**Background**

A small-appliance supplier builds for a large household brand and agrees new terms with it every year. The brand wants a simple round robot vacuum cleaner for people in small flats with hard floors. They want daily dust and crumbs gone without setting up an app. The supplier is a plastics moulder with its own assembly line.

**Goals**

- Sweep, suck and wipe hard floors in one pass. The wiping surface comes off for washing.
- Bring in dust that lies against a skirting board.
- Find its own way out when a wall or chair leg blocks it.
- Switch itself off within 5 seconds if it jams.
- Start with one press of a button and stop with the next.
- Travel at 0.2 m/s or more.
- Give 300 Pa of suction.
- Run for 75 minutes on a charge, at a mean of no more than 3.2 W.
- Carry 50 g of dust and water.
- Let the user empty it without tools and change the battery with an ordinary screwdriver.

**Constraints**

- Volume: 200,000 a year.
- Height: 60 mm at most, to pass under furniture.
- Plan: everything, moving parts included, within a 270 mm circle.
- Mass: 700 g at most, empty.
- Charging: from the brand's 5 V adapter with a 3.5 x 1.35 mm barrel plug, centre positive, within 4 hours.
- The battery must meet IEC 62133.
- Bought motors, cells and connectors must be of common sizes, so that a second source can step in.
- Tools for the large housings open straight, without side movements.
- The line has hand screwdrivers and hand presses. Nothing is soldered or adjusted on it.

The designer's answer:

**What the numbers ask for**

Running for 75 minutes at 3.2 W takes 4.0 Wh. The height limit is the other hard one, because drive, electronics and button all want to sit at the front. I plan on 580 g, or 5.7 N on the floor. The loads are small: traction, suction and fingers. The worst one inside is a stalled motor acting through its own gears.

**Escaping without sensors**

The usual layout has two driven wheels, each with a gearbox, a sprung bumper with switches, and a controller that reverses and turns. That is a second drive and a moving skirt, just to get off a wall. I choose a turret instead. One motor turns a vertical shaft, and a pinion on that shaft drives a crown gear on the axle of two close-set wheels. The turret is free to swivel about the same shaft.

The turret stands 76 mm ahead of the centre and two idlers 52 mm behind it. With the mass near the middle, the turret carries 52/128, or 41%, of the weight. After the wiping cloth takes its share, about 2 N is left on the tyres. They run 10.5 mm either side of the swivel. At a friction of 0.8 they resist turning with 2 x 0.8 x 10.5 = 17 mN m, while cruising puts only a few mN m on the shaft, so the heading holds. When the body is blocked, the tyres slip at 2 x 0.8 x 10 = 16 mN m on the axle, which is 8 mN m on the shaft. Slipping tyres hardly resist the swivel, so those 8 mN m swing the turret to a free heading.

The wheels are 20 mm across. Wheels of 30 mm would cross steps better, but the gearbox, pulleys, board and button stand above them, and 52 mm would become 62.

**Gears and brushes**

A size 130 motor runs at about 10,500 rpm under load. Stages of 20:10, 32:10 and 36:10 give 23:1 to the shaft, and 18:9 gives another 2:1 to the wheels. That makes 228 rpm, or 0.24 m/s. The motor's 0.7 mN m becomes 16 mN m at the shaft before losses, and I count on 12. Tyre slip takes 8 and the brushes up to 4, so the motor is then at its rated load. A full dust box adds about 1, which it can bear for the few seconds of an escape, as it stalls far higher.

Stalled, the shaft can see about 50 mN m. On the last pinion's 2.7 mm pitch radius that is 18.5 N on a tooth. That pair therefore has module 0.6 where the others have 0.5. I estimate 40 MPa at the crown tooth's foot, still to be tested.

The gears are moulded acetal, pressed on knurled steel or loose on 2 mm pins. Main shaft and axle are cold-headed in steps, so that each hub passes over smaller diameters and stops on a shoulder. Gearbox and turret are PA6, with greased bores as bearings. The four on the main shaft, one of them an acetal insert, have only 0.1 mm of play, because tilt there adds up at the wheels.

Two side brushes bring dust to a 55 mm suction slot. Motors of their own would add two more drives, each with leads and stall protection. A gear train would have to span 72 mm. I take the drive from the main shaft instead. Two meshing 22-tooth pulleys turn opposite ways, and 1.5 mm round belts, stretched about 6%, run to pulleys 2.5 times larger. The brushes turn at 182 rpm, and a belt slips if a brush is caught. Behind the slot a rubber scraper, 44 mm long, spans the gap between the two brush circles.

**Air through a flat body**

Air goes up a throat, through a chimney into the dust box, up through a felt filter, over a bulkhead and down into the fan. An axial fan is flatter but builds too little pressure for felt. I use a 56 mm radial impeller, domed over its size 300 motor so that the two share height. At 8,700 rpm its tip runs at 25.5 m/s, where half of density times speed squared is 390 Pa. I expect about 350 Pa. The motor is rated for the 1 mN m that this takes. Soft foam rings seal the box at throat and fan. They are squeezed from 3 mm to 2, and the lid's ribs hold the box down on them.

**Battery, board and leads**

A 14500 cell of 0.8 Ah holds 3.0 Wh, which is too little. An 18650 of 1.2 Ah holds 4.4 Wh and lies in a bay on the right. The two motors draw 0.40 and 0.45 A, together 3.15 W.

The board lies under the button and carries the latch, the charger and a stall cut-out that trips when either motor averages over 0.9 A. It is screwed to the chassis, so no lead crosses to the upper shell. Leads drop ahead of the belts. The drive motor's goes straight to it, and the others run through clips on the floor. None enters the turret.

**Housings that open straight**

At 200,000 a year every rigid plastic piece is injection moulded, and felt, foam, cloth and scraper are die-cut. The chassis is a white ABS tub with 1.8 mm walls. It includes the side wall, whose seam lies under the rim's chamfer. It also forms the turret well, fan spiral, cell bay, brush bearings and idler housings. The screw towers stand clear of the wall, tied to it only by thin ribs, which keeps sink marks off the face that shows. Catches are edges that a straight core can reach. Only the belt pulleys need slides.

**Putting it together**

The drive unit is built and greased on the bench. Then most of the rest drops into the tub from above: scraper, drive unit, brush pulleys and belts, fan, charging socket, board. The idlers and the clips of the brush spindles go in from below. The upper shell goes on with six screws from underneath, then the cell, its door, the dust box and the lid. Brushes and cloth come last.

The user peels off the lid from a notch at the rear and lifts out the box by two finger scoops. Brushes pull off by hand. One screw frees the battery door, and the cell unplugs.

**Check against the brief**

- Height: met, 52 of 60 mm.
- Circle: met, 267 of 270 mm over the brush tips, if the bristles are at most 1 mm too long.
- Mass: to be tested, 580 g planned.
- Speed: met by calculation at 3.7 V, 0.24 m/s against 0.2. At the cell's 2.9 V cut-off it is missed, with at most 0.24 x 2.9/3.7 = 0.19, so the latch must open sooner.
- Power: to be tested. The motors alone take 3.15 W, which leaves only 0.05 W for the lamp, the board and the new sensors. Their draw must be added up before release.
- Run time: 1.2/0.85 = 1.4 h with a new cell, so met by calculation. A cell below 89% of its capacity falls short; an 18650 of 1.5 Ah would help, and charge in 3.3 h plus the taper.
- Suction: to be tested. I expect 350 Pa at the fan, and the filter takes some. At 3.4 V about 300 is left before the filter, so the fan needs more reserve.
- Payload: to be tested. The dust room is about 110 ml, enough for 50 g of grit but not of fluff. Does the brand's 50 g include fluff, which needs a far larger box? There is no tank, so water rides only in the cloth, whose uptake must be measured.
- Charging: 1.2/0.45 = 2.7 h plus the taper. To be tested.
- Escape: to be tested.
- Switching off when jammed: partly missed. The cut-out is set for about a second, still to be tested. A wedged robot won't trip it: slipping tyres and brushes load the shaft with only 12 mN m, where the motor draws 0.40 A. A sensor must also clear the latch when the idlers make no full turn in 4 seconds, as a wedged robot may still rock. Its kind, place and leads are still to be worked out.
- Skirting dust: to be tested. The brushes turn 68 mm out from the middle and their long bristles reach 48 mm, together 116, so alongside a skirting they pass the wall by 1 mm. Bristles reaching 36 mm would stop 11 mm short. At the front quarters they reach about 18 mm past the wall. Scraper, cloth and patches stay outside the brush circles. Bristles this long press softly, so both their sweep and their drag must be tested.
- Sweeping, suction and wiping in one pass: met in layout, as brushes and slot run ahead of the cloth. How well they clean is to be tested. The cloth peels off its hook patches.
- One-button start and stop, emptying without tools, battery change: met by a toggling latch, a snap lid and a single cross-head screw.
- IEC 62133: to be tested. The cell has its own protection board.
- Common bought sizes (motors 130 and 300, 18650 cell, JST plugs), straight-opening housing tools, no adjusting on the line: met.
- No soldering on the line: met. The motors and the charging socket are bought with their leads on, and the board with its parts. Anchoring tufts with wire and sewing loop patches go beyond hand presses, so brushes and cloths must come in finished.

Nothing senses a stair edge, so the robot must be kept away from stairs. A fall could hurt someone below: floor sensors under the rim, their number still to be worked out, must switch the robot off at a drop, and since it coasts without a brake, that stop must be tested. The model that follows still lacks them and the idler sensor, and both hold up its release.

Some other weak spots stay open. Turret and brush hubs clear the floor by only 2 mm, so carpet edges and raised sills will stop it: the brand must say what it has to cross. The bearings have no seals, and hair can wind round the open axle ends, so both need guards. The life of the brushed motors is still to be tested.

design.py (build123d, millimetres) builds the pieces and their assembly, and ends with product, the parts list, where each made piece names the folder of its shop programs. Its other words: bodies: what moves as one, the first standing still; joins: how the copies of a body hold; joints: a tree, each at 0 in the pose drawn; after: joints that move first; holds_by: the pair that keeps a setting, or hand, or load; stops: copies that meet at the end of a range; couples: gears, screws, belts and cables; rolls: how it runs on the floor; cables: drawn only; order: each copy with the way it comes from, and how far; show: about six seconds of the product at work; comes_out: pulls right out; along: threaded on before the wire is fixed; in_place: wound, tied or threaded where it sits; limbs: a latch, tab or flap that bends as part of its piece; yearly: how many are made in a year; spec: the ratings, loads, sizes and flows of such a product; turn: leaves its place by turning; drives: what moves each axis; tools: tool points with their payload. Part 1 of 3:

FILE: design.py
"""Round robot vacuum cleaner: bump-and-go drive turret, two belt-driven side brushes, fan, dust box and mop cloth.

The front is toward -y and the robot's left toward +x. Housing pieces keep the heights that they have above the floor.
"""
import math

from build123d import *


# ---- Moulding
WALL = 1.8  # shells
THIN = 1.5  # inner housings
RIB = 1.1
DRAFT = 1  # degrees
RIB_DRAFT = 0.6  # degrees, on ribs, bosses and bores
LEAD = 0.3  # lead-in chamfers

# ---- Body
R = 115
HEIGHT = 52
SEAM, LAND = 49, 0.6  # the shell meets the chassis just under the foot of the chamfer
UNDER = 6  # floor clearance
FLOOR = UNDER + WALL
RIM_R = 113  # top of the chamfer
RECESS_R = 101.2
DECK = 48  # the deck under the lid
DECK_UNDER = DECK - WALL
LID_R = 100.5
LID_TOP = 51.6
NOTCH_W, NOTCH_R, NOTCH_Y, NOTCH_Z = 28, 110.2, 93, 46
TAB_ANGLES = (45, 135, 225, 315)  # the lid's snap tabs
TAB_W, TAB_ARC, TAB_T, TAB_BARB, TAB_BEND, CATCH_Z = 7.5, 5, 1.2, 0.9, 4, 39.5
TAB_CREST = CATCH_Z + 0.3 - TAB_BARB  # the barb lets go over a ramp of 45 degrees
TOWER_R, TOWER_TOP, TOWERS = 106.5, 35, 6  # rim screws; towers and bosses stand free of the walls that show
WALL_RIBS = (15, 30, 45, 75, 135, 150, 165, 210, 225, 255, 315, 330, 345)

# ---- Screws and pins
SCREW = (2.2, 6.5, 4.2, 1.8)  # thread, length, head, head height
RIM_SCREW = (2.6, 8, 4.9, 2.15)
PILOT, SCREW_HOLE, BOSS = 1.75, 2.5, 4.8
RIM_PILOT, RIM_HOLE, RIM_BOSS = 2.1, 3, 5.2
SHAFT, RUN_BORE = 2, 2.2  # running bores are greased
GRIP, HUB_LEAD = 0.03, 0.1  # a hub is this much tighter than its knurl (1.5% of hoop strain at most); its lead-in leaves the shaft's shoulder a face
MOTOR_KNURL = 2.04  # mean diameter of the knurl on the motors' shafts
TIP, JOURNAL, GEAR_SEAT, SHAFT_COLLAR = 1.8, 2.5, 3, 4.2  # steps of main shaft and axle: each hub passes over smaller ones only, and stops on the next
CLOSE_PLAY = 0.1  # in the four bearings on the main shaft: the shaft tilts 0.55 degrees, and the turret 0.65 on it
PIN_BORE = 2.1  # the gears' pins are shut in between the gearbox's halves

# ---- Button and board
BUTTON_Y = -75
OPENING, OPENING_R = 23, 3.2  # in the lid
SURROUND, SURROUND_TOP = 22, 50.6
BUTTON, BUTTON_FACE, BUTTON_TOP = 18, 15.4, LID_TOP  # flush with the lid, so that the upturned robot rests on its rim
FLANGE_Z, FLANGE_T = 44.7, 1.2  # the surround's flange floats 0.3 under the deck
TRAVEL, BUTTON_PLAY = 0.25, 0.4  # the play under the surround keeps a tall switch from being held down
BUTTON_FOOT = FLANGE_Z - BUTTON_PLAY
SWITCH_H, PLUNGER = 7, 3.5  # tactile switch 6 x 6
BOARD_L, BOARD_W, BOARD_T = 102, 25, 1.6
BOARD_Y, BOARD_TOP = -69.5, 41.4
BOARD_SCREWS = [(-33, 2.8), (30, 4.1)]  # on the board; their posts rise from the chassis through the belts' loops
BOARD_RESTS = [(-37, -10), (37, -10)]
LEG_X, LEG_W = 12.4, 6  # the surround's legs stand on the board
JST = {"PH": (2, 7.6, 4.8, 6.25, 1.95), "XH": (2.5, 11.5, 6.1, 9.2, 2.45)}  # side-entry sockets: pitch, depth, height, mouth to pins, end pin to side
# The sockets stand on the board's front edge, ahead of the belts: x, series, and the net and wire of each pin from pin 1, which lies toward -x
SOCKETS = {
    "cell": (-31, "XH", [("BPLUS", "red"), ("GND", "black"), ("NTC", "yellow")]),
    "charge": (-42, "PH", [("VIN", "red"), ("GND", "black")]),
    "drive": (39.5, "PH", [("DRIVE", "black"), ("VBAT", "red")]),
    "fan": (46.5, "PH", [("FAN", "white"), ("VBAT", "red")]),
}
HEADROOM = 0.6  # between the sockets and the deck
JACK_ANGLE, JACK_FACE, JACK_Z = 105, 112.9, 39.6  # charging socket, 3.5 x 1.35 barrel
JACK_L, JACK_W, JACK_H, JACK_AXIS, JACK_TAGS = 11.5, 6.4, 6.5, 3.6, (10.8, 5.8)
CRADLE_FRONT, CRADLE_SLOT = JACK_FACE - 3.4, 2.8  # the leads reach the socket's tags through the slot in the cradle's back

# ---- Drive turret
TURRET_Y, TURRET_D, TURRET_TOP, WELL_D = -76, 33, 20, 36
WHEEL_D, WHEEL_RIM, WHEEL_W, WHEEL_X = 20, 16, 4.5, 8
TREAD, TYRE_STRETCH = (0.7, 4.3), 0.3  # the tyre's sides on the wheel, and how much smaller its bore is than the rim
LUGS, LUG_W, LUG_T, LUG_H = 6, 3.2, 1.2, 0.7  # they stand on the rim, in pockets of the tyre
AXLE_Z, AXLE_END = WHEEL_D / 2, WHEEL_X + WHEEL_W
CHEEK_X, CHEEK_T = 6.25, 1.6  # inside of the axle's bearing walls
AXLE_SEAT, AXLE_COLLAR = (2.35, 5.4), 0.75  # the crown's seat along the axle, and the collar that takes its thrust
CAP_T, CAP_SCREWS = 1.05, [(0, -13), (0, 13)]
STEP_Z, STEP_TOP, STEP_X, STEP_W, STEP_EAR = 11.7, 14.3, (-4.2, 1.8), 7.8, (2.5, 1.8)  # the turret's second bearing, under the pinion
THRUST_Z, THRUST_T = 20.4, 0.5

# ---- Gears
MODULE, PRESSURE, SHIFT, THINNED = 0.5, 20, 0.3, 0.06
PINION_T, CROWN_T, MIDDLE_T, MAIN_T, TAKE_OFF_T = 10, 20, 32, 36, 22  # teeth
PINION_L, PINION_END = 4, 0.8  # the motor's pinion stops on its closed end
CROWN_ROOT = 3.25  # from a pinion's axis to the root plane of its crown gear
MESH_IN = 0.1  # the pinions stand this much deeper in mesh, as the load pushes them out through the play of their bores
CROWN_DISC, CROWN_D, HUB_D, SHAFT_HUB = 1.15, 12.4, 4.4, 5.3
MIDDLE_ANGLE, CROWN_ANGLE = 228, 263  # lines of centres
# The last pair is coarser: a jam puts 18.5 N on a tooth, about 40 MPa at the foot of the crown's
TURRET_MODULE, TURRET_SHIFT, TURRET_PINION_T, AXLE_CROWN_T = 0.6, 0.4, 9, 18
TURRET_PINION_Z, TURRET_PINION_TOP, AXLE_CROWN_ROOT, AXLE_CROWN_D = 14.6, 17.6, 3.65, 13.3

# ---- Gearbox, measured from the swivel axis
BASE_Z, SPLIT_Z = 22, 29.5
GEAR_Z, MIDDLE_Z, CROWN_Z = 23.9, 27, 26.6  # lower faces of main gear, middle wheel and crown gear
MAIN_HUB_TOP, MAIN_COLLAR = 28.2, 0.7
PIN_Z, MIDDLE_PIN, CROWN_PIN_Z, CROWN_PIN = 22.3, 10, 23.5, 14
MIDDLE_PAD = 3.5  # the thrust face under the middle gear's pinion stays clear of the main gear's teeth
MOTOR_D, MOTOR_FLATS, MOTOR_L, MOTOR_SHAFT, MOTOR_TAG = 20.1, 15.1, 25, 9, 6.6  # size 130
MOTOR_Z, WIRE_NOTCH = 34, 1.7  # its leads lie in two notches at the split
CASE_X0, CASE_X1, CASE_Y1 = -17, 11, 11  # the gear chamber
COVER_SCREWS = [(-21.5, -24), (-11, 15.5), (5, 15.5), (30.5, -4.2)]
COVER_PEGS = [(-20, -9), (14, 4)]
MOUNTS = [(-24.5, 0), (24.5, 0)]
TAKE_OFF_Z, TAKE_OFF_H, TAKE_OFF_FACE, POST_D = 31.4, 5.3, 2, 4.4

# ---- Side brushes
BRUSH_X, BRUSH_Y = 68, -52
BELT, BELT_Z, SMALL_PULLEY, BIG_PULLEY = 1.5, 35, 8.4, 21  # cord, its height, and the pulleys at its middle
SPINDLE, COLLAR, POST, POST_TOP, BARB_Z = 6, 7, 4, 10.4, 5.2
CUP_D, CUP_TOP, TUBE_TOP, CLIP_Z = 30, 13, 32.6, 12.1
PRONG_T, BARB = 0.85, 0.4  # the brush pulls off with about 7 N
HUB_Z, HUB_R, LOBE_R, LOBE_T = 2, 11, 14.3, 1.3  # the fingers hook behind six lobes between the tufts
TUFT_D, TUFT_ROOT, TUFT_WALL = 2.4, (5.8, 7.2), 0.9  # a tuft's blind hole, the radius and height of its floor, and the plastic beside it
LONG_REACH, SHORT_REACH = 47, 22  # the long tufts pass the wall as they turn, even alongside a skirting
TUFT_BEND = {LONG_REACH: 4.5, SHORT_REACH: 1.5}  # the holes aim this far under the floor, which bends the bristles up

# ---- Idlers
IDLER_X, IDLER_Y, IDLER_D, IDLER_W, IDLER_PIN = 64.5, 52, 24, 10, 20
IDLER_Z = IDLER_D / 2
WINDOW_X, WINDOW_W = (8, 16.5), 5.8  # at each end of an idler's pin, two spring fingers lie in a window
FINGER_T, FINGER_Z, FINGER_CREST = 1, (IDLER_Z - 2.2, IDLER_Z + 0.8), IDLER_Z - 1.3

# ---- Suction slot, scraper and cloth
SLOT_L, SLOT_W, SLOT_Y, THROAT_TOP = 55, 9, -41, 16
SCRAPER_L, SCRAPER_T, SCRAPER_Y, SCRAPER_Z = 44, 1.5, -33.4, 0.5  # it ends 1 short of the bristles' circles
CLAMP_Z, CLAMP_SCREWS = 12.7, [(-20, -28.4), (0, -28.4), (20, -28.4)]
PATCH, PATCH_AT = (24, 28, 0.75), [(-48, 15), (48, 15)]  # low-profile hook and loop
CLOTH_T = 5  # the floor squeezes its pile by 0.5 under the patches

# ---- Fan, measured from its axis
FAN_Y = 45
FAN_MOTOR_D, FAN_MOTOR_L, FAN_MOTOR_Z, FAN_SHAFT, FAN_KEYS = 24.4, 12.3, 21.3, 8, [(-8, 0), (8, 0)]  # size 300
EAR_Z, EAR_SCREWS = 13, [(0, -18), (0, 18)]
IMPELLER_D, IMPELLER_H, IMPELLER_Z, BLADES = 56, 9, 17.5, 14
SPIRAL_ARCS = [((0, -2), 33), ((0, 4), 39), ((-21, 4), 60)]  # centres and radii
DUCT_X, DUCT_Y, SPIRAL_TOP = (-12, 24), 59, 27.3
FAN_BOSSES = [(0, 135), (0, 215), (1, 325), (2, 28)]  # arc and angle
INLET_D, INLET_TOP = 28, 32
VENTS, VENT_W, VENT_L, VENT_PITCH = 4, 6, 13, 8.4

# ---- Dust box
BOX_W, BOX_Y0, BOX_Y1, BOX_R, BOX_TOP = 86, -53, 67, 18, 47.8
BOX_FRONT_Z, BOX_DEEP_Z, BOX_SHELF_Z = 18, 9.5, 34  # the three levels of its underside
BOX_STEPS = (-24, -20, 3, 7)  # y where they change
LEDGE, LEDGE_Z, BULKHEAD_Y, CHIMNEY_TOP = 1.2, 41.3, 22, 30
WELL_FOOT = 10  # lower edge of its well
SCOOP_Y, SCOOP_W, SCOOP_OUT, SCOOP_Z = -8, 22, 19, 32  # finger scoops, 16 clear beside the latches
LATCH_X, LATCH_W, LATCH_T, LATCH_BARB = BOX_W / 2 + 1, 5.4, 1.2, 0.9  # inside of the two arms on the box's lid; about 5 N on its tab peel it off
LATCH_Z, LATCH_PAD = LEDGE_Z - THIN, 0.8  # the barbs catch under a pad on each side of the box
LATCH_CREST, LATCH_RAMP = LATCH_Z - 0.65, LATCH_BARB - 0.1
FILTER_T, FRAME_T, GRID = 0.5, 2, (5, 3)
FOAM = 3  # gaskets and pad: soft EPDM sealing foam, squeezed by a third at 3 kPa; a harder one would bow the lid

# ---- Cell bay
BAY_X, BAY_W, BAY_Y0, BAY_Y1, BAY_TOP = -85.5, 27, -32, 40, 28.1
CELL_D, CELL_L, CELL_X, CELL_Y, CELL_Z = 18.6, 67, -81.8, -27.6, 16.8  # 18650 with its protection board, in its wrap
DOOR_SCREW, DOOR_TAB = (BAY_X, 43.6), 10
LANE_X, BAY_PLUG_Y, BAY_HOLE_Y = -95.4, -10, 21  # beside the cell lies a flying plug and socket, which is drawn out of the bay to part it

# ---- Leads
WIRE, CLIP_POST, CLIP_H = 1.2, 2.2, 8
CLIPS = [(46.5, -74), (48, -44), (52, -8), (52, 22)]  # on each side of the floor, 19 under the belts
ROOF_CLIP = (-82, BAY_HOLE_Y)


def polar(radius, angle, about=(0, 0)):
    return (about[0] + radius * math.cos(math.radians(angle)), about[1] + radius * math.sin(math.radians(angle)))


def lean(height, angle=DRAFT):
    return abs(height) * math.tan(math.radians(angle))


def shifted(spots, y):
    return [(u, v + y) for u, v in spots]


# ---- Places that follow from the sizes
MIDDLE_AT = polar(MODULE * (MAIN_T + PINION_T) / 2 - MESH_IN, MIDDLE_ANGLE)
CROWN_AT = polar(MODULE * (MIDDLE_T + PINION_T) / 2 - MESH_IN, CROWN_ANGLE, MIDDLE_AT)
CROWN_SET = CROWN_ROOT - MESH_IN
TAKE_OFF_AT = (-MODULE * TAKE_OFF_T, 0)
MOTOR_X, MOTOR_Y = CROWN_AT[0] + PINION_L + MOTOR_SHAFT, CROWN_AT[1]
BRUSHES = [(BRUSH_X, BRUSH_Y), (-BRUSH_X, BRUSH_Y)]
IDLERS = [(IDLER_X, IDLER_Y), (-IDLER_X, IDLER_Y)]
TOWER_ANGLES = [360 * k / TOWERS for k in range(TOWERS)]
TOWER_SPOTS = [polar(TOWER_R, a) for a in TOWER_ANGLES]
FAN_SCREWS = [polar(SPIRAL_ARCS[arc][1] + 6, a, SPIRAL_ARCS[arc][0]) for arc, a in FAN_BOSSES]
BAY_X0, BAY_X1 = BAY_X - BAY_W / 2, BAY_X + BAY_W / 2
COVER_TOP = SPLIT_Z + THIN
FRAME_Z = LEDGE_Z + 0.8 * FILTER_T  # the frame squeezes the filter's edge on its ledge
BOARD_Z = BOARD_TOP - BOARD_T
GEARBOX_RATIO = CROWN_T * MIDDLE_T * MAIN_T / PINION_T**3  # 23:1 to the main shaft
TURRET_RATIO = AXLE_CROWN_T / TURRET_PINION_T  # and 2:1 from there to the wheels
BOARD_FRONT = BOARD_Y - BOARD_W / 2
# Diameter and end of each step, from the shaft's foot and from the axle's right end
MAIN_STEPS = [(TIP, TURRET_PINION_Z), (SHAFT, TURRET_PINION_TOP), (JOURNAL, GEAR_Z), (SHAFT_COLLAR, GEAR_Z + MAIN_COLLAR), (GEAR_SEAT, MAIN_HUB_TOP), (JOURNAL, TAKE_OFF_Z),
              (SHAFT, TAKE_OFF_Z + TAKE_OFF_H)]
AXLE_STEPS = [(SHAFT, -WHEEL_X), (JOURNAL, AXLE_SEAT[0]), (GEAR_SEAT, AXLE_SEAT[1]), (SHAFT_COLLAR, AXLE_SEAT[1] + AXLE_COLLAR), (JOURNAL, WHEEL_X), (SHAFT, AXLE_END)]

CUT = Mode.SUBTRACT
UP = (Align.CENTER, Align.CENTER, Align.MIN)
AXIS = [(0, 0)]


# ---------------------------------------------------------------- features that the pieces share
def oblong(x0, x1, y0, y1, radius=0, grow=0):
    with BuildSketch() as outline:
        with Locations(((x0 + x1) / 2, (y0 + y1) / 2)):
            if radius:
                RectangleRounded(x1 - x0 + 2 * grow, y1 - y0 + 2 * grow, radius + grow)
            else:
                Rectangle(x1 - x0 + 2 * grow, y1 - y0 + 2 * grow)
    return outline.sketch


def disc(radius):
    with BuildSketch() as outline:
        Circle(radius)
    return outline.sketch


def square(side, radius, y=0):
    return oblong(-side / 2, side / 2, y - side / 2, y + side / 2, radius)


def profile(points, plane=Plane.XZ):
    with BuildSketch(plane) as outline:
        with BuildLine():
            Polyline(*points, close=True)
        make_face()
    return outline.sketch


def prism(outline, root, tip, angle=DRAFT):
    """The outline at height root, drawn in by the draft on its way to height tip."""
    with BuildPart() as solid:
        extrude(outline.moved(Pos(0, 0, root)), abs(tip - root), dir=(0, 0, math.copysign(1, tip - root)))
        if angle:
            sides = [face for face in solid.faces() if abs(face.normal_at().Z) < 0.01]
            draft(sides, Plane.XY.offset(root), angle * math.copysign(1, tip - root))
    return solid.part


def block(outline, root, tip, angle=DRAFT, mode=Mode.ADD):
    add(prism(outline, root, tip, angle), mode=mode)


def pocket(outline, mouth, end, angle=DRAFT):
    block(outline, mouth, end, angle, CUT)


def boss(spots, d, root, tip, angle=RIB_DRAFT, mode=Mode.ADD):
    """Round posts, d across at the tip and wider toward the root."""
    radii = [d / 2 + lean(tip - root, angle), d / 2]
    with Locations(*[(x, y, min(root, tip)) for x, y in spots]):
        if angle:
            Cone(*(radii if root < tip else radii[::-1]), abs(tip - root), align=UP, mode=mode)
        else:
            Cylinder(d / 2, abs(tip - root), align=UP, mode=mode)


def bore(spots, d, mouth, end, angle=0, lead=0):
    """Holes, d across at their end, with a lead-in at the mouth."""
    boss(spots, d, mouth, end, angle, CUT)
    if lead:
        boss(spots, d + 2 * lean(end - mouth - math.copysign(lead, end - mouth), angle), mouth, mouth + math.copysign(lead, end - mouth), 45, CUT)


def pilots(spots, mouth, end, d=PILOT):
    """Cored holes for thread-forming screws, at their size halfway along the thread."""
    bore(spots, d - 2 * lean(abs(end - mouth) - 3, RIB_DRAFT), mouth, end, RIB_DRAFT, LEAD)


def ribs(places, length, root, tip, thick=RIB):
    """Ribs that start at each (x, y) and run out at its angle."""
    one = prism(oblong(0, length, -thick / 2, thick / 2, grow=lean(tip - root, RIB_DRAFT)), root, tip, RIB_DRAFT)
    add([Pos(x, y) * Rot(0, 0, angle) * one for (x, y), angle in places])


def arc_piece(points, arc):
    """A short piece of a ring about z, centred on +x."""
    with BuildPart() as piece:
        revolve(profile(points), Axis.Z, arc)
    return Rot(0, 0, -arc / 2) * piece.part


def involute(angle):
    return math.tan(angle) - angle


def half_tooth(teeth, shift, radius, module):
    """Half the angle that a tooth takes at this radius, in radians."""
    pressure = math.radians(PRESSURE)
    base = module * teeth / 2 * math.cos(pressure)
    return (math.pi / 2 + 2 * shift * math.tan(pressure) - THINNED / module) / teeth + involute(pressure) - involute(math.acos(min(base / radius, 1)))


def gear_outline(teeth, shift, module=MODULE):
    pitch = module * teeth / 2
    addendum, dedendum = (0.85, 1.4) if teeth <= PINION_T else (1, 1.25)
    tip, root = pitch + module * (shift + addendum), pitch + module * (shift - dedendum)
    start = max(root, pitch * math.cos(math.radians(PRESSURE)))
    radii = [start, (start + tip) / 2, tip]
    at = lambda radius, side, k: polar(radius, 360 * k / teeth + side * math.degrees(half_tooth(teeth, shift, radius, module)))
    with BuildSketch() as outline:
        with BuildLine():
            for k in range(teeth):
                ThreePointArc(*[at(r, -1, k) for r in radii])
                ThreePointArc(*[at(r, 1, k) for r in radii])
                Line(at(tip, -1, k), at(tip, 1, k))
                gap = [at(start, 1, k), at(root, 1, k), at(root, -1, k + 1), at(start, -1, k + 1)]
                Polyline(*(gap if start > root else gap[1:3]))
        make_face()
    return outline.sketch


def crown_teeth(z, teeth, pinion, shift, module, root):
    """A ring of face teeth that stand on height z, at root from the pinion's axis; their flanks flatten outward to follow it."""
    sections = []
    for radius in (module * teeth / 2, module * (teeth / 2 + 2)):
        rolling = radius * pinion / teeth
        slope = math.tan(math.acos(module * pinion / 2 * math.cos(math.radians(PRESSURE)) / rolling))
        half = math.pi * radius / teeth - rolling * half_tooth(pinion, shift, rolling, module) - THINNED
        foot = min(half + (root - rolling) * slope, math.pi * radius / teeth - 0.15)
        high = min(2.2 * module, root - rolling + (half - 0.12) / slope)
        top = half + (root - rolling - high) * slope
        sections.append(profile([(-foot, z), (foot, z), (top, z + high), (-top, z + high)], Plane.YZ.offset(radius)))
    tooth = loft(sections, ruled=True, mode=Mode.PRIVATE)
    with PolarLocations(0, teeth):
        add(tooth)


def groove(pitch_d, z, rim):
    """The outline of a belt groove, from its lower lip to its upper one."""
    root = (pitch_d - BELT) / 2
    return [(rim, z - 1.1), (root, z - 0.55), (root, z + 0.55), (rim, z + 1.1)]


def slot_outline(grow=0):
    half, back = SLOT_L / 2 + grow, SLOT_Y + SLOT_W / 2 + grow
    with BuildSketch() as outline:
        with BuildLine():
            corner = SLOT_Y - 1.5 - grow
            Polyline((-half, corner), (-half, back), (half, back), (half, corner))
            ThreePointArc((half, corner), (0, SLOT_Y - SLOT_W / 2 - grow), (-half, corner))
        make_face()
        fillet(outline.vertices(), 1.5 + grow)
    return outline.sketch


def spiral_outline(grow=0):
    """The fan's spiral and its duct, about the fan's axis."""
    (a, ra), (b, rb), (c, rc) = SPIRAL_ARCS
    left, right, end = DUCT_X[0] - grow, DUCT_X[1] + grow, DUCT_Y + grow
    first = 45 + math.degrees(math.acos((ra / math.sqrt(2) - grow) / (ra + grow)))  # the cutwater leaves at 45 degrees
    last = math.degrees(math.acos((right - c[0]) / (rc + grow)))
    tip = polar(ra + grow, first, a)
    with BuildSketch() as outline:
        with BuildLine():
            CenterArc(a, ra + grow, first, 270 - first)
            CenterArc(b, rb + grow, 270, 90)
            CenterArc(c, rc + grow, 0, last)
            Polyline(polar(rc + grow, last, c), (right, end), (left, end), (left, sum(tip) - left), tip)
        make_face()
    return outline.sketch


def box_outline(grow=0):
    return oblong(-BOX_W / 2, BOX_W / 2, BOX_Y0, BOX_Y1, BOX_R, grow)


def across(points, width):
    """A side view (y, z), run through the width."""
    with BuildPart() as solid:
        extrude(profile(points, Plane.YZ), width / 2, both=True)
    return solid.part


def notch_outline(grow=0):
    with BuildSketch() as outline:
        add(oblong(-NOTCH_W / 2, NOTCH_W / 2, NOTCH_Y, R, grow=grow))
        Circle(NOTCH_R + grow, mode=Mode.INTERSECT)
        fillet(outline.vertices(), 2 + grow)
    return outline.sketch


def door_outline(grow=0):
    with BuildSketch() as outline:
        add(oblong(BAY_X0 - 1, BAY_X1 + 1, BAY_Y0 - 1.8, BAY_Y1 + 1, 1, grow))
        add(oblong(BAY_X - 5, BAY_X + 5, BAY_Y1 - 4, DOOR_SCREW[1] + 3.6, 3.5, grow))
    return outline.sketch


def wheel_arch(grow=0):
    """The room over an idler, about the foot of its axis."""
    side, end = IDLER_W / 2 + 1 + grow, IDLER_D / 2 + 1.5 + grow
    with BuildSketch() as plan:
        with BuildLine():
            ThreePointArc((side - 0.6, -end), (side, 0), (side - 0.6, end))
            ThreePointArc((0.6 - side, -end), (-side, 0), (0.6 - side, end))
            Line((side - 0.6, end), (0.6 - side, end))
            Line((side - 0.6, -end), (0.6 - side, -end))
        make_face()
    with BuildPart() as arch:
        revolve(split(plan.sketch, Plane.XZ, Keep.BOTTOM, mode=Mode.PRIVATE).moved(Pos(0, 0, IDLER_Z)), Axis((0, 0, IDLER_Z), (1, 0, 0)), 180)
        block(plan.sketch, IDLER_Z, UNDER, -DRAFT)
    return arch.part


# ---------------------------------------------------------------- the skin
def make_chassis():
    foot = R - lean(SEAM - UNDER)
    well, fan = [(0, TURRET_Y)], [(0, FAN_Y)]
    mounts, fan_screws, ears = shifted(MOUNTS, TURRET_Y), shifted(FAN_SCREWS, FAN_Y), shifted(EAR_SCREWS, FAN_Y)
    posts, rests, back = shifted(BOARD_SCREWS, BOARD_Y), shifted(BOARD_RESTS, BOARD_Y), JACK_FACE - JACK_L
    at_fan, at_jack = Pos(0, FAN_Y), Rot(0, 0, JACK_ANGLE)
    with BuildPart() as chassis:
        with BuildSketch(Plane.XZ) as tub:
            add(profile([(0, UNDER), (foot, UNDER), (R, SEAM), (R - WALL, SEAM), (foot - WALL + lean(WALL), FLOOR), (0, FLOOR)], Plane.XY))
            corners = tub.vertices().filter_by(lambda v: v.X > 1 and v.Y < SEAM - 1).sort_by(Axis.Y)
            fillet(corners[0], 2)
            fillet(tub.vertices().sort_by_distance(corners[1])[0], 0.5)
        revolve(axis=Axis.Z)
        # Rim screw towers and the ribs that stiffen the wall
        boss(TOWER_SPOTS, 7.7, FLOOR, TOWER_TOP)
        ribs([(polar(TOWER_R + 3.5, a), a) for a in TOWER_ANGLES], 3.4, FLOOR, 26, 0.9)
        ribs([(polar(R - 6, a), a) for a in (*WALL_RIBS, JACK_ANGLE)], 4, FLOOR, 22, 0.9)
        # Turret well with the gearbox's bosses
        boss(well, WELL_D + 2 * WALL, FLOOR, BASE_Z, DRAFT)
        boss(mounts, BOSS, FLOOR, BASE_Z)
        ribs([(polar(WELL_D / 2 + 1, a, well[0]), a) for a in (0, 180)], 4, FLOOR, BASE_Z - 1)
        # Posts and rests for the board
        boss(posts, BOSS, FLOOR, BOARD_Z)
        ribs([(polar(2, a, spot), a) for spot in posts for a in (90, 270)], 4, FLOOR, 28)
        ribs([(polar(-1.8, a, spot), a) for spot in rests for a in (0, 90)], 3.6, FLOOR, BOARD_Z, 0.9)
        # Brush cups, and tubes in which the spindles run in grease at 180 rpm under 1.2 N of belt pull
        boss(BRUSHES, CUP_D + 2 * WALL, FLOOR, CUP_TOP + WALL, 3)
        boss(BRUSHES, COLLAR + 2 * THIN, CUP_TOP + WALL, TUBE_TOP)
        ribs([(polar(4.5, a, spot), a) for spot in BRUSHES for a in (45, 135, 225, 315)], 5, CUP_TOP + WALL, 22)
        # Idler domes and the housings of their pins
        with Locations(*IDLERS):
            add(wheel_arch(THIN))
            block(oblong(-WINDOW_X[0], WINDOW_X[0], -2.7, 2.7), FLOOR, IDLER_Z + 2.6)
            block(oblong(-WINDOW_X[1] - 1.4, WINDOW_X[1] + 1.4, -WINDOW_W / 2 - 1.3, WINDOW_W / 2 + 1.3), FLOOR, FINGER_Z[1])
        # Throat, the scraper clamp's bosses and the dust box's seat
        block(slot_outline(WALL), FLOOR, THROAT_TOP)
        boss(CLAMP_SCREWS, BOSS, FLOOR, CLAMP_Z)
        ribs([((-BOX_W / 2 + 6, y), 0) for y in (BOX_STEPS[1] + 3, BOX_STEPS[2] - 3)], BOX_W - 12, FLOOR, BOX_DEEP_Z)
        # Fan spiral, motor pocket and their bosses
        block(at_fan * spiral_outline(1.3), SPIRAL_TOP, FLOOR, -RIB_DRAFT)
        boss(fan_screws, BOSS, FLOOR, SPIRAL_TOP)
        ribs([(polar(1.6, a + 180, spot), a + 180) for spot, (_, a) in zip(fan_screws, FAN_BOSSES)], 3.4, FLOOR, SPIRAL_TOP - 1)
        pocket(at_fan * spiral_outline(), SPIRAL_TOP, FLOOR, RIB_DRAFT)
        boss(fan, FAN_MOTOR_D + 2.8, FLOOR, EAR_Z - 1)
        bore(fan, FAN_MOTOR_D + 0.2, EAR_Z - 1, FAN_MOTOR_Z - FAN_MOTOR_L, RIB_DRAFT, LEAD)
        bore(fan, FAN_MOTOR_D - 3, FAN_MOTOR_Z - FAN_MOTOR_L, FLOOR)
        boss(ears, BOSS, FLOOR, EAR_Z)
        pocket(oblong(10, 15, FAN_Y - 3, FAN_Y + 3), EAR_Z, FLOOR)
        pocket(oblong(36, 43, FAN_Y - 2.1, FAN_Y + 2.1), SPIRAL_TOP, FLOOR)  # the motor's leads pass here
        # Cell bay with the rebate for its door
        block(door_outline(1.7), FLOOR, FLOOR + 1.4)
        block(oblong(BAY_X0, BAY_X1, BAY_Y0, BAY_Y1, 1, THIN + 0.2), FLOOR, BAY_TOP + THIN)
        block(oblong(BAY_X - DOOR_TAB / 2 - 1.8, BAY_X + DOOR_TAB / 2 + 1.8, BAY_Y0 - 3.6, BAY_Y0), FLOOR, FLOOR + 2.4)
        boss([DOOR_SCREW], BOSS, FLOOR, UNDER + SCREW[1] + 2)
        # Cradle for the charging socket: a channel on a wall rib, with cheeks and two flanges that take the plug's push; and posts that pinch the leads
        block(at_jack * oblong(CRADLE_FRONT - WALL, CRADLE_FRONT, -3.5, 3.5), FLOOR, JACK_Z, RIB_DRAFT)
        for side in (-1, 1):
            block(at_jack * oblong(back - 1.9, CRADLE_FRONT, side * 3.5 - 1.25, side * 3.5 + 1.25), FLOOR, JACK_Z, RIB_DRAFT)
            block(at_jack * oblong(back - 1.5, JACK_FACE - 3.8, side * 3.82 - 0.52, side * 3.82 + 0.52), JACK_Z, JACK_Z + 3, RIB_DRAFT)
            block(at_jack * oblong(back - 1.9, back + 0.15, *sorted((side * CRADLE_SLOT / 2, side * 4))), FLOOR, JACK_Z + 3, RIB_DRAFT)
        boss([(side * x + jaw * (CLIP_POST + WIRE) / 2, y) for x, y in CLIPS for side in (-1, 1) for jaw in (-1, 1)], CLIP_POST, FLOOR, FLOOR + CLIP_H)
        boss([polar((CLIP_POST + WIRE) / 2, a, ROOF_CLIP) for a in (90, 270)], CLIP_POST, BAY_TOP + THIN, BAY_TOP + CLIP_H)

        # Openings and holes
        bore(TOWER_SPOTS, 5.3, UNDER, TOWER_TOP - WALL, RIB_DRAFT)
        bore(TOWER_SPOTS, RIM_HOLE, TOWER_TOP - WALL, TOWER_TOP)
        bore(well, WELL_D, UNDER, BASE_Z, DRAFT, 1)
        pilots(mounts, BASE_Z, BASE_Z - 7)
        bore(mounts, 2.2, UNDER, BASE_Z - 7, RIB_DRAFT)
        pilots(posts, BOARD_Z, BOARD_Z - 7)
        bore(posts, 2.3, UNDER, BOARD_Z - 8.2, RIB_DRAFT)
        bore(BRUSHES, CUP_D, UNDER, CUP_TOP, 3)
        bore(BRUSHES, COLLAR + 0.2, TUBE_TOP, TUBE_TOP - 3, lead=LEAD)
        bore(BRUSHES, SPINDLE + 0.6, TUBE_TOP - 3, CUP_TOP + 3, RIB_DRAFT)
        bore(BRUSHES, SPINDLE + 0.2, CUP_TOP + 3, CUP_TOP, lead=0.2)
        with Locations(*IDLERS):
            add(wheel_arch(), mode=CUT)
            add(pin_slot(), mode=CUT)
            add(pin_fingers())
        pocket(slot_outline(), UNDER, THROAT_TOP)
        pocket(oblong(-SCRAPER_L / 2, SCRAPER_L / 2, SCRAPER_Y - SCRAPER_T / 2, SCRAPER_Y + SCRAPER_T / 2, grow=0.15), UNDER, FLOOR)
        pilots(CLAMP_SCREWS, CLAMP_Z, UNDER + 1.1)
        pilots(fan_screws, SPIRAL_TOP, SPIRAL_TOP - 7)
        bore(fan_screws, 2.2, UNDER, SPIRAL_TOP - 8.2, RIB_DRAFT)
        pilots(ears, EAR_Z, UNDER + 1.3)
        with Locations((sum(DUCT_X) / 2, FAN_Y + DUCT_Y - 1.5 - VENT_L / 2)), GridLocations(VENT_PITCH, 0, VENTS, 1):
            pocket(oblong(-VENT_W / 2, VENT_W / 2, -VENT_L / 2, VENT_L / 2, 1), UNDER, FLOOR, 3)
        pocket(door_outline(0.2), UNDER, UNDER + THIN)
        add(bay_room(), mode=CUT)
        with Locations((LANE_X, BAY_HOLE_Y)):
            pocket(oblong(-3.2, 3.2, -5.4, 5.4, 0.5), BAY_TOP + THIN, BAY_TOP)  # the lead's plug passes through
        pocket(oblong(BAY_X - DOOR_TAB / 2 - 0.4, BAY_X + DOOR_TAB / 2 + 0.4, BAY_Y0 - 6, BAY_Y0 - THIN - 0.2), FLOOR + 2.4, FLOOR, 0)
        pocket(oblong(BAY_X - DOOR_TAB / 2 - 0.4, BAY_X + DOOR_TAB / 2 + 0.4, BAY_Y0 - 2, BAY_Y0 + 1), UNDER, FLOOR + 2, 0)
        pilots([DOOR_SCREW], UNDER + THIN, UNDER + SCREW[1] + 0.8)
        add(at_jack * jack_slot(), mode=CUT)
    return chassis.part


def jack_slot():
    """The slot in the wall before the charging socket's mouth; the shell's tongue closes its top."""
    z = JACK_Z + JACK_AXIS
    with BuildPart() as slot:
        with BuildSketch(Plane.YZ.offset(JACK_FACE)):
            with BuildLine():
                Polyline((2.5, z), (2.6, SEAM), (-2.6, SEAM), (-2.5, z))
                ThreePointArc((-2.5, z), (0, z - 2.5), (2.5, z))
            make_face()
        extrude(amount=4, dir=(1, 0, 0))
    return slot.part


def pin_slot():
    """The room for an idler's pin: a seat on either side of the wheel, and beyond each seat a window."""
    half, (inner, outer) = RUN_BORE / 2, WINDOW_X
    with BuildPart() as slot:
        block(oblong(-inner - 0.5, inner + 0.5, -half - 0.1, half + 0.1), UNDER, IDLER_Z + SHAFT / 2, 0.8)
        for window in (oblong(inner, outer, -WINDOW_W / 2, WINDOW_W / 2), oblong(-outer, -inner, -WINDOW_W / 2, WINDOW_W / 2)):
            block(window, FINGER_CREST, UNDER, -DRAFT)
            block(window, FINGER_CREST, FINGER_Z[1] + 0.1, 0)
    return slot.part


def pin_fingers():
    """They spring from the far ends of the windows; a barb closes under the pin, and a lug stands before its end."""
    half, tip, end, (low, high) = RUN_BORE / 2, WINDOW_X[0] + 0.6, IDLER_PIN / 2 + 0.3, FINGER_Z
    barb = profile([(half, low), (half - 0.45, FINGER_CREST - 0.15), (half - 0.45, FINGER_CREST + 0.2), (half, FINGER_CREST + 0.65)], Plane.YZ.offset(tip))
    with BuildPart() as fingers:
        block(oblong(tip, WINDOW_X[1] + 0.5, half, half + FINGER_T), low, high, 0)
        extrude(barb, end - tip, dir=(1, 0, 0))
        block(oblong(end, end + 1, half - 0.5, half), low, high, 0)
        mirror(about=Plane.XZ)
        mirror(about=Plane.YZ)
    return fingers.part


def bay_room():
    """The inside of the cell bay, with two fins and an end stop that locate the cell; the long fin keeps the plug off it."""
    side = CELL_X - CELL_D / 2
    with BuildPart() as room:
        block(oblong(BAY_X0, BAY_X1, BAY_Y0, BAY_Y1, 1), UNDER + THIN, BAY_TOP)
        for start, end in ((BAY_Y0 + 8, BAY_PLUG_Y + 14), (BAY_Y1 - 11, BAY_Y1 - 3)):
            pocket(oblong(side - 1.25, side, start, end), BAY_TOP, FLOOR + 2, RIB_DRAFT)
        pocket(oblong(CELL_X + 2.3, CELL_X + 3.7, BAY_Y0 - 1, CELL_Y - 0.1), BAY_TOP, FLOOR + 3, RIB_DRAFT)  # the cell's end stop
    return room.part


def fan_room():
    return across([(BOX_STEPS[2] - 2, FLOOR), (R, FLOOR), (R, INLET_TOP), (BOX_STEPS[3] - 2, INLET_TOP)], 2 * BOX_W)


def well_wall():
    """The wall round the dust box; it stops short over the fan."""
    with BuildPart() as wall:
        block(box_outline(0.6 + THIN), DECK_UNDER, WELL_FOOT, RIB_DRAFT)
        add(fan_room(), mode=CUT)
    return wall.part


def socket_outline(name, grow=0):
    """A board socket with its plug, from above."""
    x, series, pins = SOCKETS[name]
    pitch, depth, _, _, side = JST[series]
    half = (len(pins) - 1) * pitch / 2 + side
    return oblong(x - half, x + half, BOARD_FRONT - 2, BOARD_FRONT + depth, grow=grow)


def make_upper_shell():
    under, foot, reach = HEIGHT - WALL, RECESS_R - 0.3, BOX_W / 2 + SCOOP_OUT
    scoops = lambda grow: oblong(-reach, reach, SCOOP_Y - SCOOP_W / 2, SCOOP_Y + SCOOP_W / 2, 8, grow)
    over = lambda name: BOARD_TOP + JST[SOCKETS[name][1]][2] + HEADROOM
    opening = square(SURROUND + 0.3, OPENING_R - 0.35, BUTTON_Y)
    with BuildPart() as shell:
        revolve(profile([(0, DECK), (foot, DECK), (RECESS_R, HEIGHT), (RIM_R, HEIGHT), (R, SEAM + LAND), (R, SEAM), (R - WALL - 0.2, SEAM), (R - WALL - 0.3, SEAM - 1.5), (R - WALL - 0.7, SEAM - 2),
                         (R - WALL - 1.3, SEAM - 2), (R - WALL - 1.4, under), (RECESS_R + WALL, under), (foot + WALL, DECK_UNDER), (0, DECK_UNDER)]), Axis.Z)
        block(oblong(-NOTCH_W / 2 - 3, NOTCH_W / 2 + 3, NOTCH_R - 2, R) & disc(R - WALL + 0.1), SEAM - 3, under, DRAFT, CUT)  # the lip stops short of the notch
        block(notch_outline(1.2), under, NOTCH_Z - THIN, 3)
        block(oblong(-NOTCH_W, NOTCH_W, NOTCH_Y - 5, R) & disc(foot), under + 1, DECK, 0, CUT)
        # The dust box's well with two finger scoops, and a hood over the cell's socket
        add(well_wall())
        block(scoops(THIN - 0.1), DECK_UNDER, SCOOP_Z - THIN, 3)
        block(socket_outline("cell", 2.2), DECK, over("cell") + 1.2, 3)
        # Bosses for the rim screws, each in a moat that keeps the rim from sinking, and catches for the lid
        bore(TOWER_SPOTS, RIM_BOSS + 1.1, under, under + 0.5, 30)
        boss(TOWER_SPOTS, RIM_BOSS, under + 0.5, TOWER_TOP)
        for angle in TAB_ANGLES:
            add(Rot(0, 0, angle) * arc_piece([(foot, DECK_UNDER), (foot + THIN, DECK_UNDER), (foot + THIN - 0.1, CATCH_Z), (foot + 0.07, CATCH_Z)], TAB_ARC))
            add(Rot(0, 0, angle) * arc_piece([(foot, DECK_UNDER), (foot, DECK), (foot - 3, DECK), (foot - 3, DECK_UNDER)], TAB_ARC), mode=CUT)
        # A tongue holds the charging socket down
        block(Rot(0, 0, JACK_ANGLE) * oblong(JACK_FACE - 1, R - 0.1, -2.4, 2.4), SEAM, JACK_Z + JACK_H + 0.1)

        pocket(notch_outline(), HEIGHT, NOTCH_Z, 3)
        pocket(box_outline(0.6), DECK, FLOOR, RIB_DRAFT)
        pocket(scoops(0), DECK, SCOOP_Z, 3)
        for name in SOCKETS:
            pocket(socket_outline(name, 1), DECK_UNDER, over(name), 3)
        pocket(opening, DECK_UNDER, DECK)
        pocket(square(SURROUND + 1.9, OPENING_R + 0.45, BUTTON_Y), DECK_UNDER, DECK_UNDER + 0.85, 45)  # it centres the surround as the shell comes down
        pilots(TOWER_SPOTS, TOWER_TOP, under + 0.5, RIM_PILOT)
    return shell.part


def tab_taper():
    """A snap tab narrows toward its barb, so that the mould's halves shut on its sides at an angle."""
    root, tip = LID_TOP - WALL, CATCH_Z - 3
    half = TAB_W / 2 - lean(root - tip, 4)
    return across([(-TAB_W / 2, root), (-half, tip), (half, tip), (TAB_W / 2, root)], 2 * R)


def make_lid():
    under, foot = LID_TOP - WALL, LID_R + 0.1
    tab = arc_piece([(LID_R - TAB_T, under), (LID_R, under), (foot, TAB_CREST + TAB_BARB), (foot + TAB_BARB, TAB_CREST), (foot + TAB_BARB, TAB_CREST - 0.25),
                     (foot - 0.1, TAB_CREST - 2), (foot - TAB_T, TAB_CREST - 2)], TAB_ARC + 1) & tab_taper()
    with BuildPart() as lid:
        boss(AXIS, 2 * LID_R, under, LID_TOP, 0)
        fillet(lid.edges().group_by(Axis.Z)[-1], 0.4)
        # A ring rests on the deck, and four tabs snap under the shell's catches
        boss(AXIS, 2 * LID_R - 6, under, DECK, 2)
        bore(AXIS, 2 * LID_R - 8.2, DECK, under, 2)
        add([Rot(0, 0, angle) * tab for angle in TAB_ANGLES])
        # Ribs hold the dust box down on its gaskets and rest on the deck
        ribs([((x, BOX_Y0 + 10), 90) for x in (-36, 36)], BOX_Y1 - BOX_Y0 - 20, under, BOX_TOP + THIN)
        ribs([(polar(64, a), a) for a in (0, 180)] + [(polar(72, a), a) for a in (30, 150, 210, 235, 305, 330)], 22, under, DECK, 1)
        pocket(square(OPENING, OPENING_R, BUTTON_Y), LID_TOP, under, 3)
    return lid.part


def make_button_surround():
    with BuildPart() as surround:
        block(square(SURROUND, OPENING_R - 0.5), FLANGE_Z + FLANGE_T, SURROUND_TOP)
        chamfer(surround.edges().group_by(Axis.Z)[-1], 0.5)
        block(square(2 * LEG_X + 1.4, 3), FLANGE_Z, FLANGE_Z + FLANGE_T)  # flange
        with Locations((-LEG_X, 0), (LEG_X, 0)):
            block(oblong(-0.65, 0.65, -LEG_W / 2, LEG_W / 2), FLANGE_Z, BOARD_TOP)  # legs
        pocket(square(BUTTON + 0.7, 1.6), FLANGE_Z, SURROUND_TOP)
    return surround.part


def make_button():
    roof, seat, inside = BUTTON_TOP - 1.4, BOARD_TOP + SWITCH_H, BUTTON - 2.6
    with BuildPart() as button:
        block(square(BUTTON + 0.25, 1.5), BUTTON_FOOT, BUTTON_TOP)
        chamfer(button.edges().group_by(Axis.Z)[-1], (BUTTON - BUTTON_FACE) / 2 - 0.1)
        pocket(square(inside, 0.8), BUTTON_FOOT, roof)
        with PolarLocations(0, 2):
            block(oblong(inside / 2, BUTTON / 2 + 1.8, -4, 4), BUTTON_FOOT, BUTTON_FOOT - 1.2)  # ears under the surround
        boss(AXIS, PLUNGER + 3.6, roof, seat - 2)  # a loose cup over the switch's plunger, so that the surround alone guides the button
        bore(AXIS, PLUNGER + 1.4, seat - 2, roof, RIB_DRAFT, LEAD)
        ribs([(polar(-2.6, a), a) for a in (0, 90)], 5.2, roof, seat, 0.9)  # they rest on the plunger
    return button.part


def make_battery_door():
    front, half = BAY_Y0 - 1.8, DOOR_TAB / 2
    with BuildPart() as door:
        block(door_outline(), UNDER + THIN, UNDER)
        pocket(oblong(BAY_X - half, BAY_X + half, front - 1, front + 0.6), UNDER + THIN, UNDER, 0)
        with Locations((BAY_X, 0)):
            add(across([(front + 0.6, UNDER + THIN), (front + 3, UNDER + THIN), (front + 2.6, FLOOR + 1.3), (front - 2.4, FLOOR + 1.1), (front - 2.4, FLOOR + 0.3), (front - 1.8, FLOOR + 0.05),
                        (front + 0.6, FLOOR + 0.05)], DOOR_TAB))  # the tab hooks over the chassis's floor
        ribs([((CELL_X + side * 6.3, CELL_Y + 3), 90) for side in (-1, 1)], CELL_L - 6, UNDER + THIN, FLOOR + 1.3)  # they stiffen it under the cell
        bore([DOOR_SCREW], SCREW_HOLE, UNDER, UNDER + THIN)
    return door.part


# ---------------------------------------------------------------- drive unit
def chambers(grow=0):
    """The gear chamber and the motor chamber of the gearbox."""
    half = MOTOR_D / 2 + 0.25
    return [oblong(CASE_X0, CASE_X1, MOTOR_Y, CASE_Y1, 3.5, grow), oblong(CASE_X0, MOTOR_X + MOTOR_L + 4.4, MOTOR_Y - half, MOTOR_Y + half, 3.5, grow)]


def case_flange():
    """The face on which the gearbox's halves meet, with lugs for screws and pegs."""
    with BuildSketch() as outline:
        add(chambers(THIN))
        for (x, y), d in [(spot, BOSS + 0.4) for spot in COVER_SCREWS] + [(spot, 4.4) for spot in COVER_PEGS]:
            toward = 0 if x < CASE_X0 else 180 if 0 < y < CASE_Y1 else 270
            with Locations(Location((x, y), toward)):
                Circle(d / 2)
                Rectangle(3.6, d, align=(Align.MIN, Align.CENTER))
    return outline.sketch


def make_gearbox_base():
    floor, back = BASE_Z + THIN, MOTOR_X + MOTOR_L
    with BuildPart() as base:
        with BuildSketch(mode=Mode.PRIVATE) as plate:
            Circle(WELL_D / 2 + WALL)
            SlotOverall(2 * MOUNTS[1][0] + 8, 9)
            add(case_flange())
        block(plate.sketch, BASE_Z, floor)
        for chamber in chambers(THIN - 0.1):
            block(chamber, floor, SPLIT_Z, RIB_DRAFT)
        boss(COVER_SCREWS, BOSS, floor, SPLIT_Z)
        ribs([(spot, 0 if spot[0] < CASE_X0 else 270) for spot in COVER_SCREWS], 4, floor, SPLIT_Z, 1.6)
        boss(COVER_PEGS, 4.2, floor, SPLIT_Z)
        for chamber in chambers():
            pocket(chamber, SPLIT_Z, floor, RIB_DRAFT)
        boss(AXIS, WELL_D - 0.7, BASE_Z, BASE_Z - 1.2, 3)  # pilot in the well
        bore(AXIS, WELL_D - 3.1, BASE_Z - 1.2, BASE_Z, 3)
        boss(AXIS, SHAFT_HUB, BASE_Z, THRUST_Z + THRUST_T)
        boss(AXIS, SHAFT_HUB, floor, GEAR_Z - 0.1)
        boss([MIDDLE_AT], 2.6, BASE_Z, PIN_Z - 0.7, 45)
        boss([MIDDLE_AT], MIDDLE_PAD, floor, GEAR_Z - 0.1)
        boss([CROWN_AT], HUB_D, floor, CROWN_Z - 0.1)
        # The motor lies on two ribs, between a saddle for its boss and a stop
        ribs([((MOTOR_X + x, MOTOR_Y - 7), 90) for x in (4, 16)], 14, floor, MOTOR_Z - MOTOR_FLATS / 2)
        ribs([((MOTOR_X - 0.8, MOTOR_Y - 6), 90)], 12, floor, MOTOR_Z, 1.3)
        ribs([((back + 0.8, MOTOR_Y - 4), 90)], 8, floor, MOTOR_Z - 3.5, 1.3)
        with Locations((MOTOR_X, MOTOR_Y, MOTOR_Z)):
            Cylinder(3.1, 4, rotation=(0, 90, 0), mode=CUT)
        bore(AXIS, JOURNAL + CLOSE_PLAY, GEAR_Z - 0.1, THRUST_Z, lead=0.2)
        for y in (MOTOR_Y - MOTOR_TAG, MOTOR_Y + MOTOR_TAG):  # the motor goes in with its lead on
            pocket(oblong(back + 3, back + 7, y - WIRE_NOTCH / 2, y + WIRE_NOTCH / 2), SPLIT_Z, SPLIT_Z - WIRE_NOTCH, 3)
        bore([MIDDLE_AT], PIN_BORE, GEAR_Z - 0.1, PIN_Z, lead=0.2)
        bore([CROWN_AT], PIN_BORE, CROWN_Z - 0.1, CROWN_PIN_Z, lead=0.2)
        pilots(COVER_SCREWS, SPLIT_Z, BASE_Z + 1)
        bore(COVER_PEGS, 2, SPLIT_Z, floor, RIB_DRAFT, LEAD)
        bore(MOUNTS, SCREW_HOLE + 0.2, floor, BASE_Z)
    return base.part

def make_gearbox_cover():
    half, back = MOTOR_D / 2 + 0.25, MOTOR_X + MOTOR_L
    motor_roof, crown_roof = MOTOR_Z + MOTOR_FLATS / 2 + 0.05, MOTOR_Z + 3.8
    motor_room = lambda grow: oblong(MOTOR_X - 0.3, back + 4.4, MOTOR_Y - half, MOTOR_Y + half, 1, grow) & chambers(grow)[1]
    crown_room = lambda grow: oblong(CROWN_AT[0] - 6.9, MOTOR_X + 6, MOTOR_Y - 6.9, MOTOR_Y + 6.9, 4, grow)
    with BuildPart() as cover:
        block(case_flange(), SPLIT_Z, COVER_TOP, 0)
        block(motor_room(THIN), COVER_TOP, motor_roof + THIN, RIB_DRAFT)
        block(crown_room(THIN), COVER_TOP, crown_roof + THIN, RIB_DRAFT)
        boss([MIDDLE_AT], 5.2, COVER_TOP, PIN_Z + MIDDLE_PIN + 1.3)
        boss([TAKE_OFF_AT], POST_D + 1.6, COVER_TOP, TAKE_OFF_Z - 0.1)
        boss(AXIS, SHAFT_HUB - 0.1, SPLIT_Z, MAIN_HUB_TOP + 0.3)  # the main shaft's upper bearing
        boss([TAKE_OFF_AT], POST_D - 0.05, COVER_TOP, TAKE_OFF_Z + TAKE_OFF_H + 0.2, 0.5)
        pocket(motor_room(0), SPLIT_Z, motor_roof, RIB_DRAFT)
        pocket(crown_room(0), SPLIT_Z, crown_roof, RIB_DRAFT)
        boss([CROWN_AT], HUB_D - 0.2, crown_roof, MOTOR_Z - 1.8)
        boss([MIDDLE_AT], HUB_D, SPLIT_Z, SPLIT_Z - 0.4)  # thrust face for the middle gear
        boss(COVER_PEGS, 1.95, SPLIT_Z, SPLIT_Z - 2, 0)
        boss(COVER_PEGS, 1.35, SPLIT_Z - 2, SPLIT_Z - 2.3, 45)
        pocket(oblong(back + 0.3, back + 3.7, MOTOR_Y - 8.2, MOTOR_Y + 8.2, 1.2), motor_roof + THIN, motor_roof)  # vent over the brushes
        bore(AXIS, JOURNAL + CLOSE_PLAY, MAIN_HUB_TOP + 0.3, COVER_TOP, lead=0.2)
        bore([MIDDLE_AT], PIN_BORE, SPLIT_Z - 0.4, PIN_Z + MIDDLE_PIN + 0.3, lead=LEAD)
        bore([CROWN_AT], PIN_BORE, MOTOR_Z - 1.8, crown_roof, lead=LEAD)
        pilots([TAKE_OFF_AT], TAKE_OFF_Z + TAKE_OFF_H + 0.2, SPLIT_Z)
        bore(COVER_SCREWS, SCREW_HOLE + 0.2, COVER_TOP, SPLIT_Z)
    return cover.part


def make_motor_pinion():
    with BuildPart() as pinion:
        extrude(gear_outline(PINION_T, SHIFT), PINION_L)
        boss(AXIS, 3.6, 0, -PINION_END)
        bore(AXIS, MOTOR_KNURL - GRIP, PINION_L, 0, lead=LEAD)
    return pinion.part


def make_turret_pinion():
    length = TURRET_PINION_TOP - TURRET_PINION_Z
    with BuildPart() as pinion:
        extrude(gear_outline(TURRET_PINION_T, TURRET_SHIFT, TURRET_MODULE), length)
        bore(AXIS, SHAFT - GRIP, 0, length / 2, lead=HUB_LEAD)
        bore(AXIS, SHAFT - GRIP, length, length / 2, lead=HUB_LEAD)
    return pinion.part


def make_crown_gear():
    face = MOTOR_Z - CROWN_SET - CROWN_Z
    with BuildPart() as gear:
        extrude(gear_outline(PINION_T, SHIFT), face - CROWN_DISC)
        boss(AXIS, CROWN_D, face - CROWN_DISC, face, 0)
        crown_teeth(face, CROWN_T, PINION_T, SHIFT, MODULE, CROWN_ROOT)
        boss(AXIS, HUB_D - 0.2, face, face + 1.1)
        bore(AXIS, RUN_BORE, 0, face + 1.1, lead=0.2)
    return gear.part


def make_middle_gear():
    step, top = MIDDLE_Z - GEAR_Z, SPLIT_Z - GEAR_Z - 0.6
    with BuildPart() as gear:
        extrude(gear_outline(PINION_T, SHIFT), step)
        block(gear_outline(MIDDLE_T, -SHIFT), step, top, 0)
        bore(AXIS, RUN_BORE, 0, top, lead=0.2)
    return gear.part


def make_main_gear():
    face, top = MIDDLE_Z - GEAR_Z - 0.4, MAIN_HUB_TOP - GEAR_Z
    with BuildPart() as gear:
        extrude(gear_outline(MAIN_T, -SHIFT), face)
        bore(AXIS, MODULE * MAIN_T - 4.6, face, THIN + 0.2, 3)
        boss(AXIS, SHAFT_HUB, THIN, top)
        bore(AXIS, SHAFT_COLLAR + 0.2, 0, MAIN_COLLAR)  # the shaft's collar lies in here
        bore(AXIS, GEAR_SEAT - GRIP, MAIN_COLLAR, top, lead=0.2)
    return gear.part


def make_axle_crown():
    front, back = (AXLE_CROWN_ROOT - x for x in AXLE_SEAT)
    with BuildPart() as gear:
        boss(AXIS, AXLE_CROWN_D, -CROWN_DISC - 0.2, 0, 0)
        crown_teeth(0, AXLE_CROWN_T, TURRET_PINION_T, TURRET_SHIFT, TURRET_MODULE, AXLE_CROWN_ROOT)
        boss(AXIS, SHAFT_HUB, -CROWN_DISC, back)
        boss(AXIS, SHAFT_HUB, 0, front)
        bore(AXIS, GEAR_SEAT - GRIP, back, front, lead=0.2)
    return gear.part


def take_off(hole, taper, lead):
    rim, z = SMALL_PULLEY / 2 + 0.8, BELT_Z - TAKE_OFF_Z
    with BuildPart() as pulley:
        extrude(gear_outline(TAKE_OFF_T, 0), TAKE_OFF_FACE)
        revolve(profile([(0, TAKE_OFF_FACE), (rim - 0.2, TAKE_OFF_FACE), *groove(SMALL_PULLEY, z, rim - 0.2)[:3], (rim, z + 1.1), (rim, TAKE_OFF_H), (0, TAKE_OFF_H)]), Axis.Z)
        bore(AXIS, hole, 0, TAKE_OFF_H, taper, lead)
    return pulley.part


def make_driving_pulley():
    return take_off(SHAFT - GRIP, 0, HUB_LEAD)


def make_reversing_pulley():
    return take_off(POST_D + 0.15, 0.5, LEAD)


def rod(length, end=0.2):
    with BuildPart() as shaft:
        Cylinder(SHAFT / 2, length, align=UP)
        chamfer(shaft.edges().filter_by(GeomType.CIRCLE), end)
    return shaft.part


def stepped_outline(start, steps):
    """Radius and height of each corner of a stepped shaft with chamfered ends."""
    starts = [start, *(end for _, end in steps)]
    side = [(d / 2, z) for (d, end), begin in zip(steps, starts) for z in (begin, end)]
    (r0, z0), (r1, z1) = side[0], side[-1]
    return [(0, z0), (r0 - LEAD, z0), (r0, z0 + LEAD), *side[1:-1], (r1, z1 - LEAD), (r1 - LEAD, z1), (0, z1)]


def make_main_shaft():
    """Knurled under pinion, main gear and driving pulley."""
    with BuildPart() as shaft:
        revolve(profile(stepped_outline(STEP_Z, MAIN_STEPS)), Axis.Z)
    return shaft.part


def make_axle():
    """Knurled under the wheels and the crown."""
    with BuildPart() as axle:
        revolve(profile(stepped_outline(-AXLE_END, AXLE_STEPS)), Axis.Z)
    return axle.part


def turret_outline(grow=0):
    """A bar with round ends; the wheels run in the open beside it, where grit falls off."""
    return oblong(-CHEEK_X - CHEEK_T, CHEEK_X + CHEEK_T, -R, R, grow=grow) & disc(TURRET_D / 2 + grow)


def step_outline(grow=0):
    with BuildSketch() as outline:
        add(oblong(*STEP_X, -STEP_W / 2, STEP_W / 2, grow=grow))
        add(oblong(STEP_X[0], STEP_X[0] + STEP_EAR[0], -STEP_W / 2 - STEP_EAR[1], STEP_W / 2 + STEP_EAR[1], grow=grow))
    return outline.sketch


def round_axle(radius):
    with BuildPart() as room:
        with Locations((0, 0, AXLE_Z)):
            Cylinder(radius, 2 * AXLE_END, rotation=(0, 90, 0))
    return room.part


def make_turret_body():
    """It turns on the main shaft in two bearings, one on each side of the pinion."""
    roof, half = TURRET_TOP - 1.4, STEP_W / 2 + STEP_EAR[1]
    with BuildPart() as body:
        block(turret_outline(), AXLE_Z, TURRET_TOP, RIB_DRAFT)
        chamfer(body.edges().group_by(Axis.Z)[-1], 0.5)
        pocket(turret_outline(-CHEEK_T), AXLE_Z, roof, RIB_DRAFT)
        boss(CAP_SCREWS, BOSS, roof, AXLE_Z)
        block(oblong(-CHEEK_X - 0.5, STEP_X[1], -half, half), roof, STEP_Z, RIB_DRAFT)  # two walls beside the pinion hold the step bearing
        ribs([(polar(half - 0.5, a), a) for a in (90, 270)], 6, roof, STEP_Z)
        pocket(oblong(0.1 - CHEEK_X, CHEEK_X / 2, -STEP_W / 2, STEP_W / 2), STEP_TOP, roof, RIB_DRAFT)
        pocket(oblong(0.1 - CHEEK_X, CHEEK_X / 2, -STEP_W / 2, STEP_W / 2), STEP_Z, STEP_TOP, 0)
        pocket(step_outline(), STEP_Z, STEP_TOP, 0)
        boss(AXIS, SHAFT_HUB, roof, TURRET_PINION_TOP + 0.2)
        boss(AXIS, SHAFT_HUB - 0.5, TURRET_TOP, THRUST_Z)
        bore(AXIS, JOURNAL + CLOSE_PLAY, THRUST_Z, TURRET_PINION_TOP, lead=0.2)
        pilots(CAP_SCREWS, AXLE_Z, roof)
        add(round_axle(JOURNAL / 2 + 0.1), mode=CUT)
    return body.part


def make_step_bearing():
    """Pressed up into the turret until its ears stop; the shaft's tip runs in it."""
    with BuildPart() as bearing:
        block(step_outline(GRIP / 2), STEP_Z, STEP_TOP, 0)
        chamfer(bearing.edges().group_by(Axis.Z)[-1], LEAD)
        bore(AXIS, TIP + CLOSE_PLAY, STEP_TOP, STEP_Z, lead=0.2)
    return bearing.part


def make_turret_cap():
    """Its two troughs are round about the axle, 2 or more inside the tyres, which therefore meet any edge first."""
    side, room, tips = CHEEK_X + CHEEK_T, AXLE_CROWN_D / 2 + 0.3, STEP_X[1]
    trough = lambda x0, x1, radius: prism(oblong(x0, x1, -WHEEL_D, WHEEL_D), AXLE_Z, 0, RIB_DRAFT) & round_axle(radius)
    with BuildPart() as cap:
        block(turret_outline(), AXLE_Z, AXLE_Z - THIN, RIB_DRAFT)
        add([trough(-side, side, JOURNAL / 2 + 2.2), trough(tips - 1.1, side, room + CAP_T)])
        add([trough(-CHEEK_X, CHEEK_X, JOURNAL / 2 + 0.7), trough(tips, CHEEK_X, room), round_axle(JOURNAL / 2 + 0.1)], mode=CUT)
        with PolarLocations(0, 2):
            block(oblong(0.1 - CHEEK_X, CHEEK_X - 0.1, room + 0.6, CAP_SCREWS[1][1] - BOSS / 2 - 0.1), AXLE_Z, AXLE_Z + 1.4, 5)  # pilots in the body
        bore(CAP_SCREWS, SCREW_HOLE, AXLE_Z - THIN, AXLE_Z)
    return cap.part


def lugs(radius, grow=0):
    middle = sum(TREAD) / 2
    with PolarLocations(0, LUGS):
        add(prism(oblong(radius - 0.8, radius + LUG_H, -LUG_W / 2, LUG_W / 2, grow=grow), middle - LUG_T / 2 - grow, middle + LUG_T / 2 + grow, 0), mode=CUT if grow else Mode.ADD)
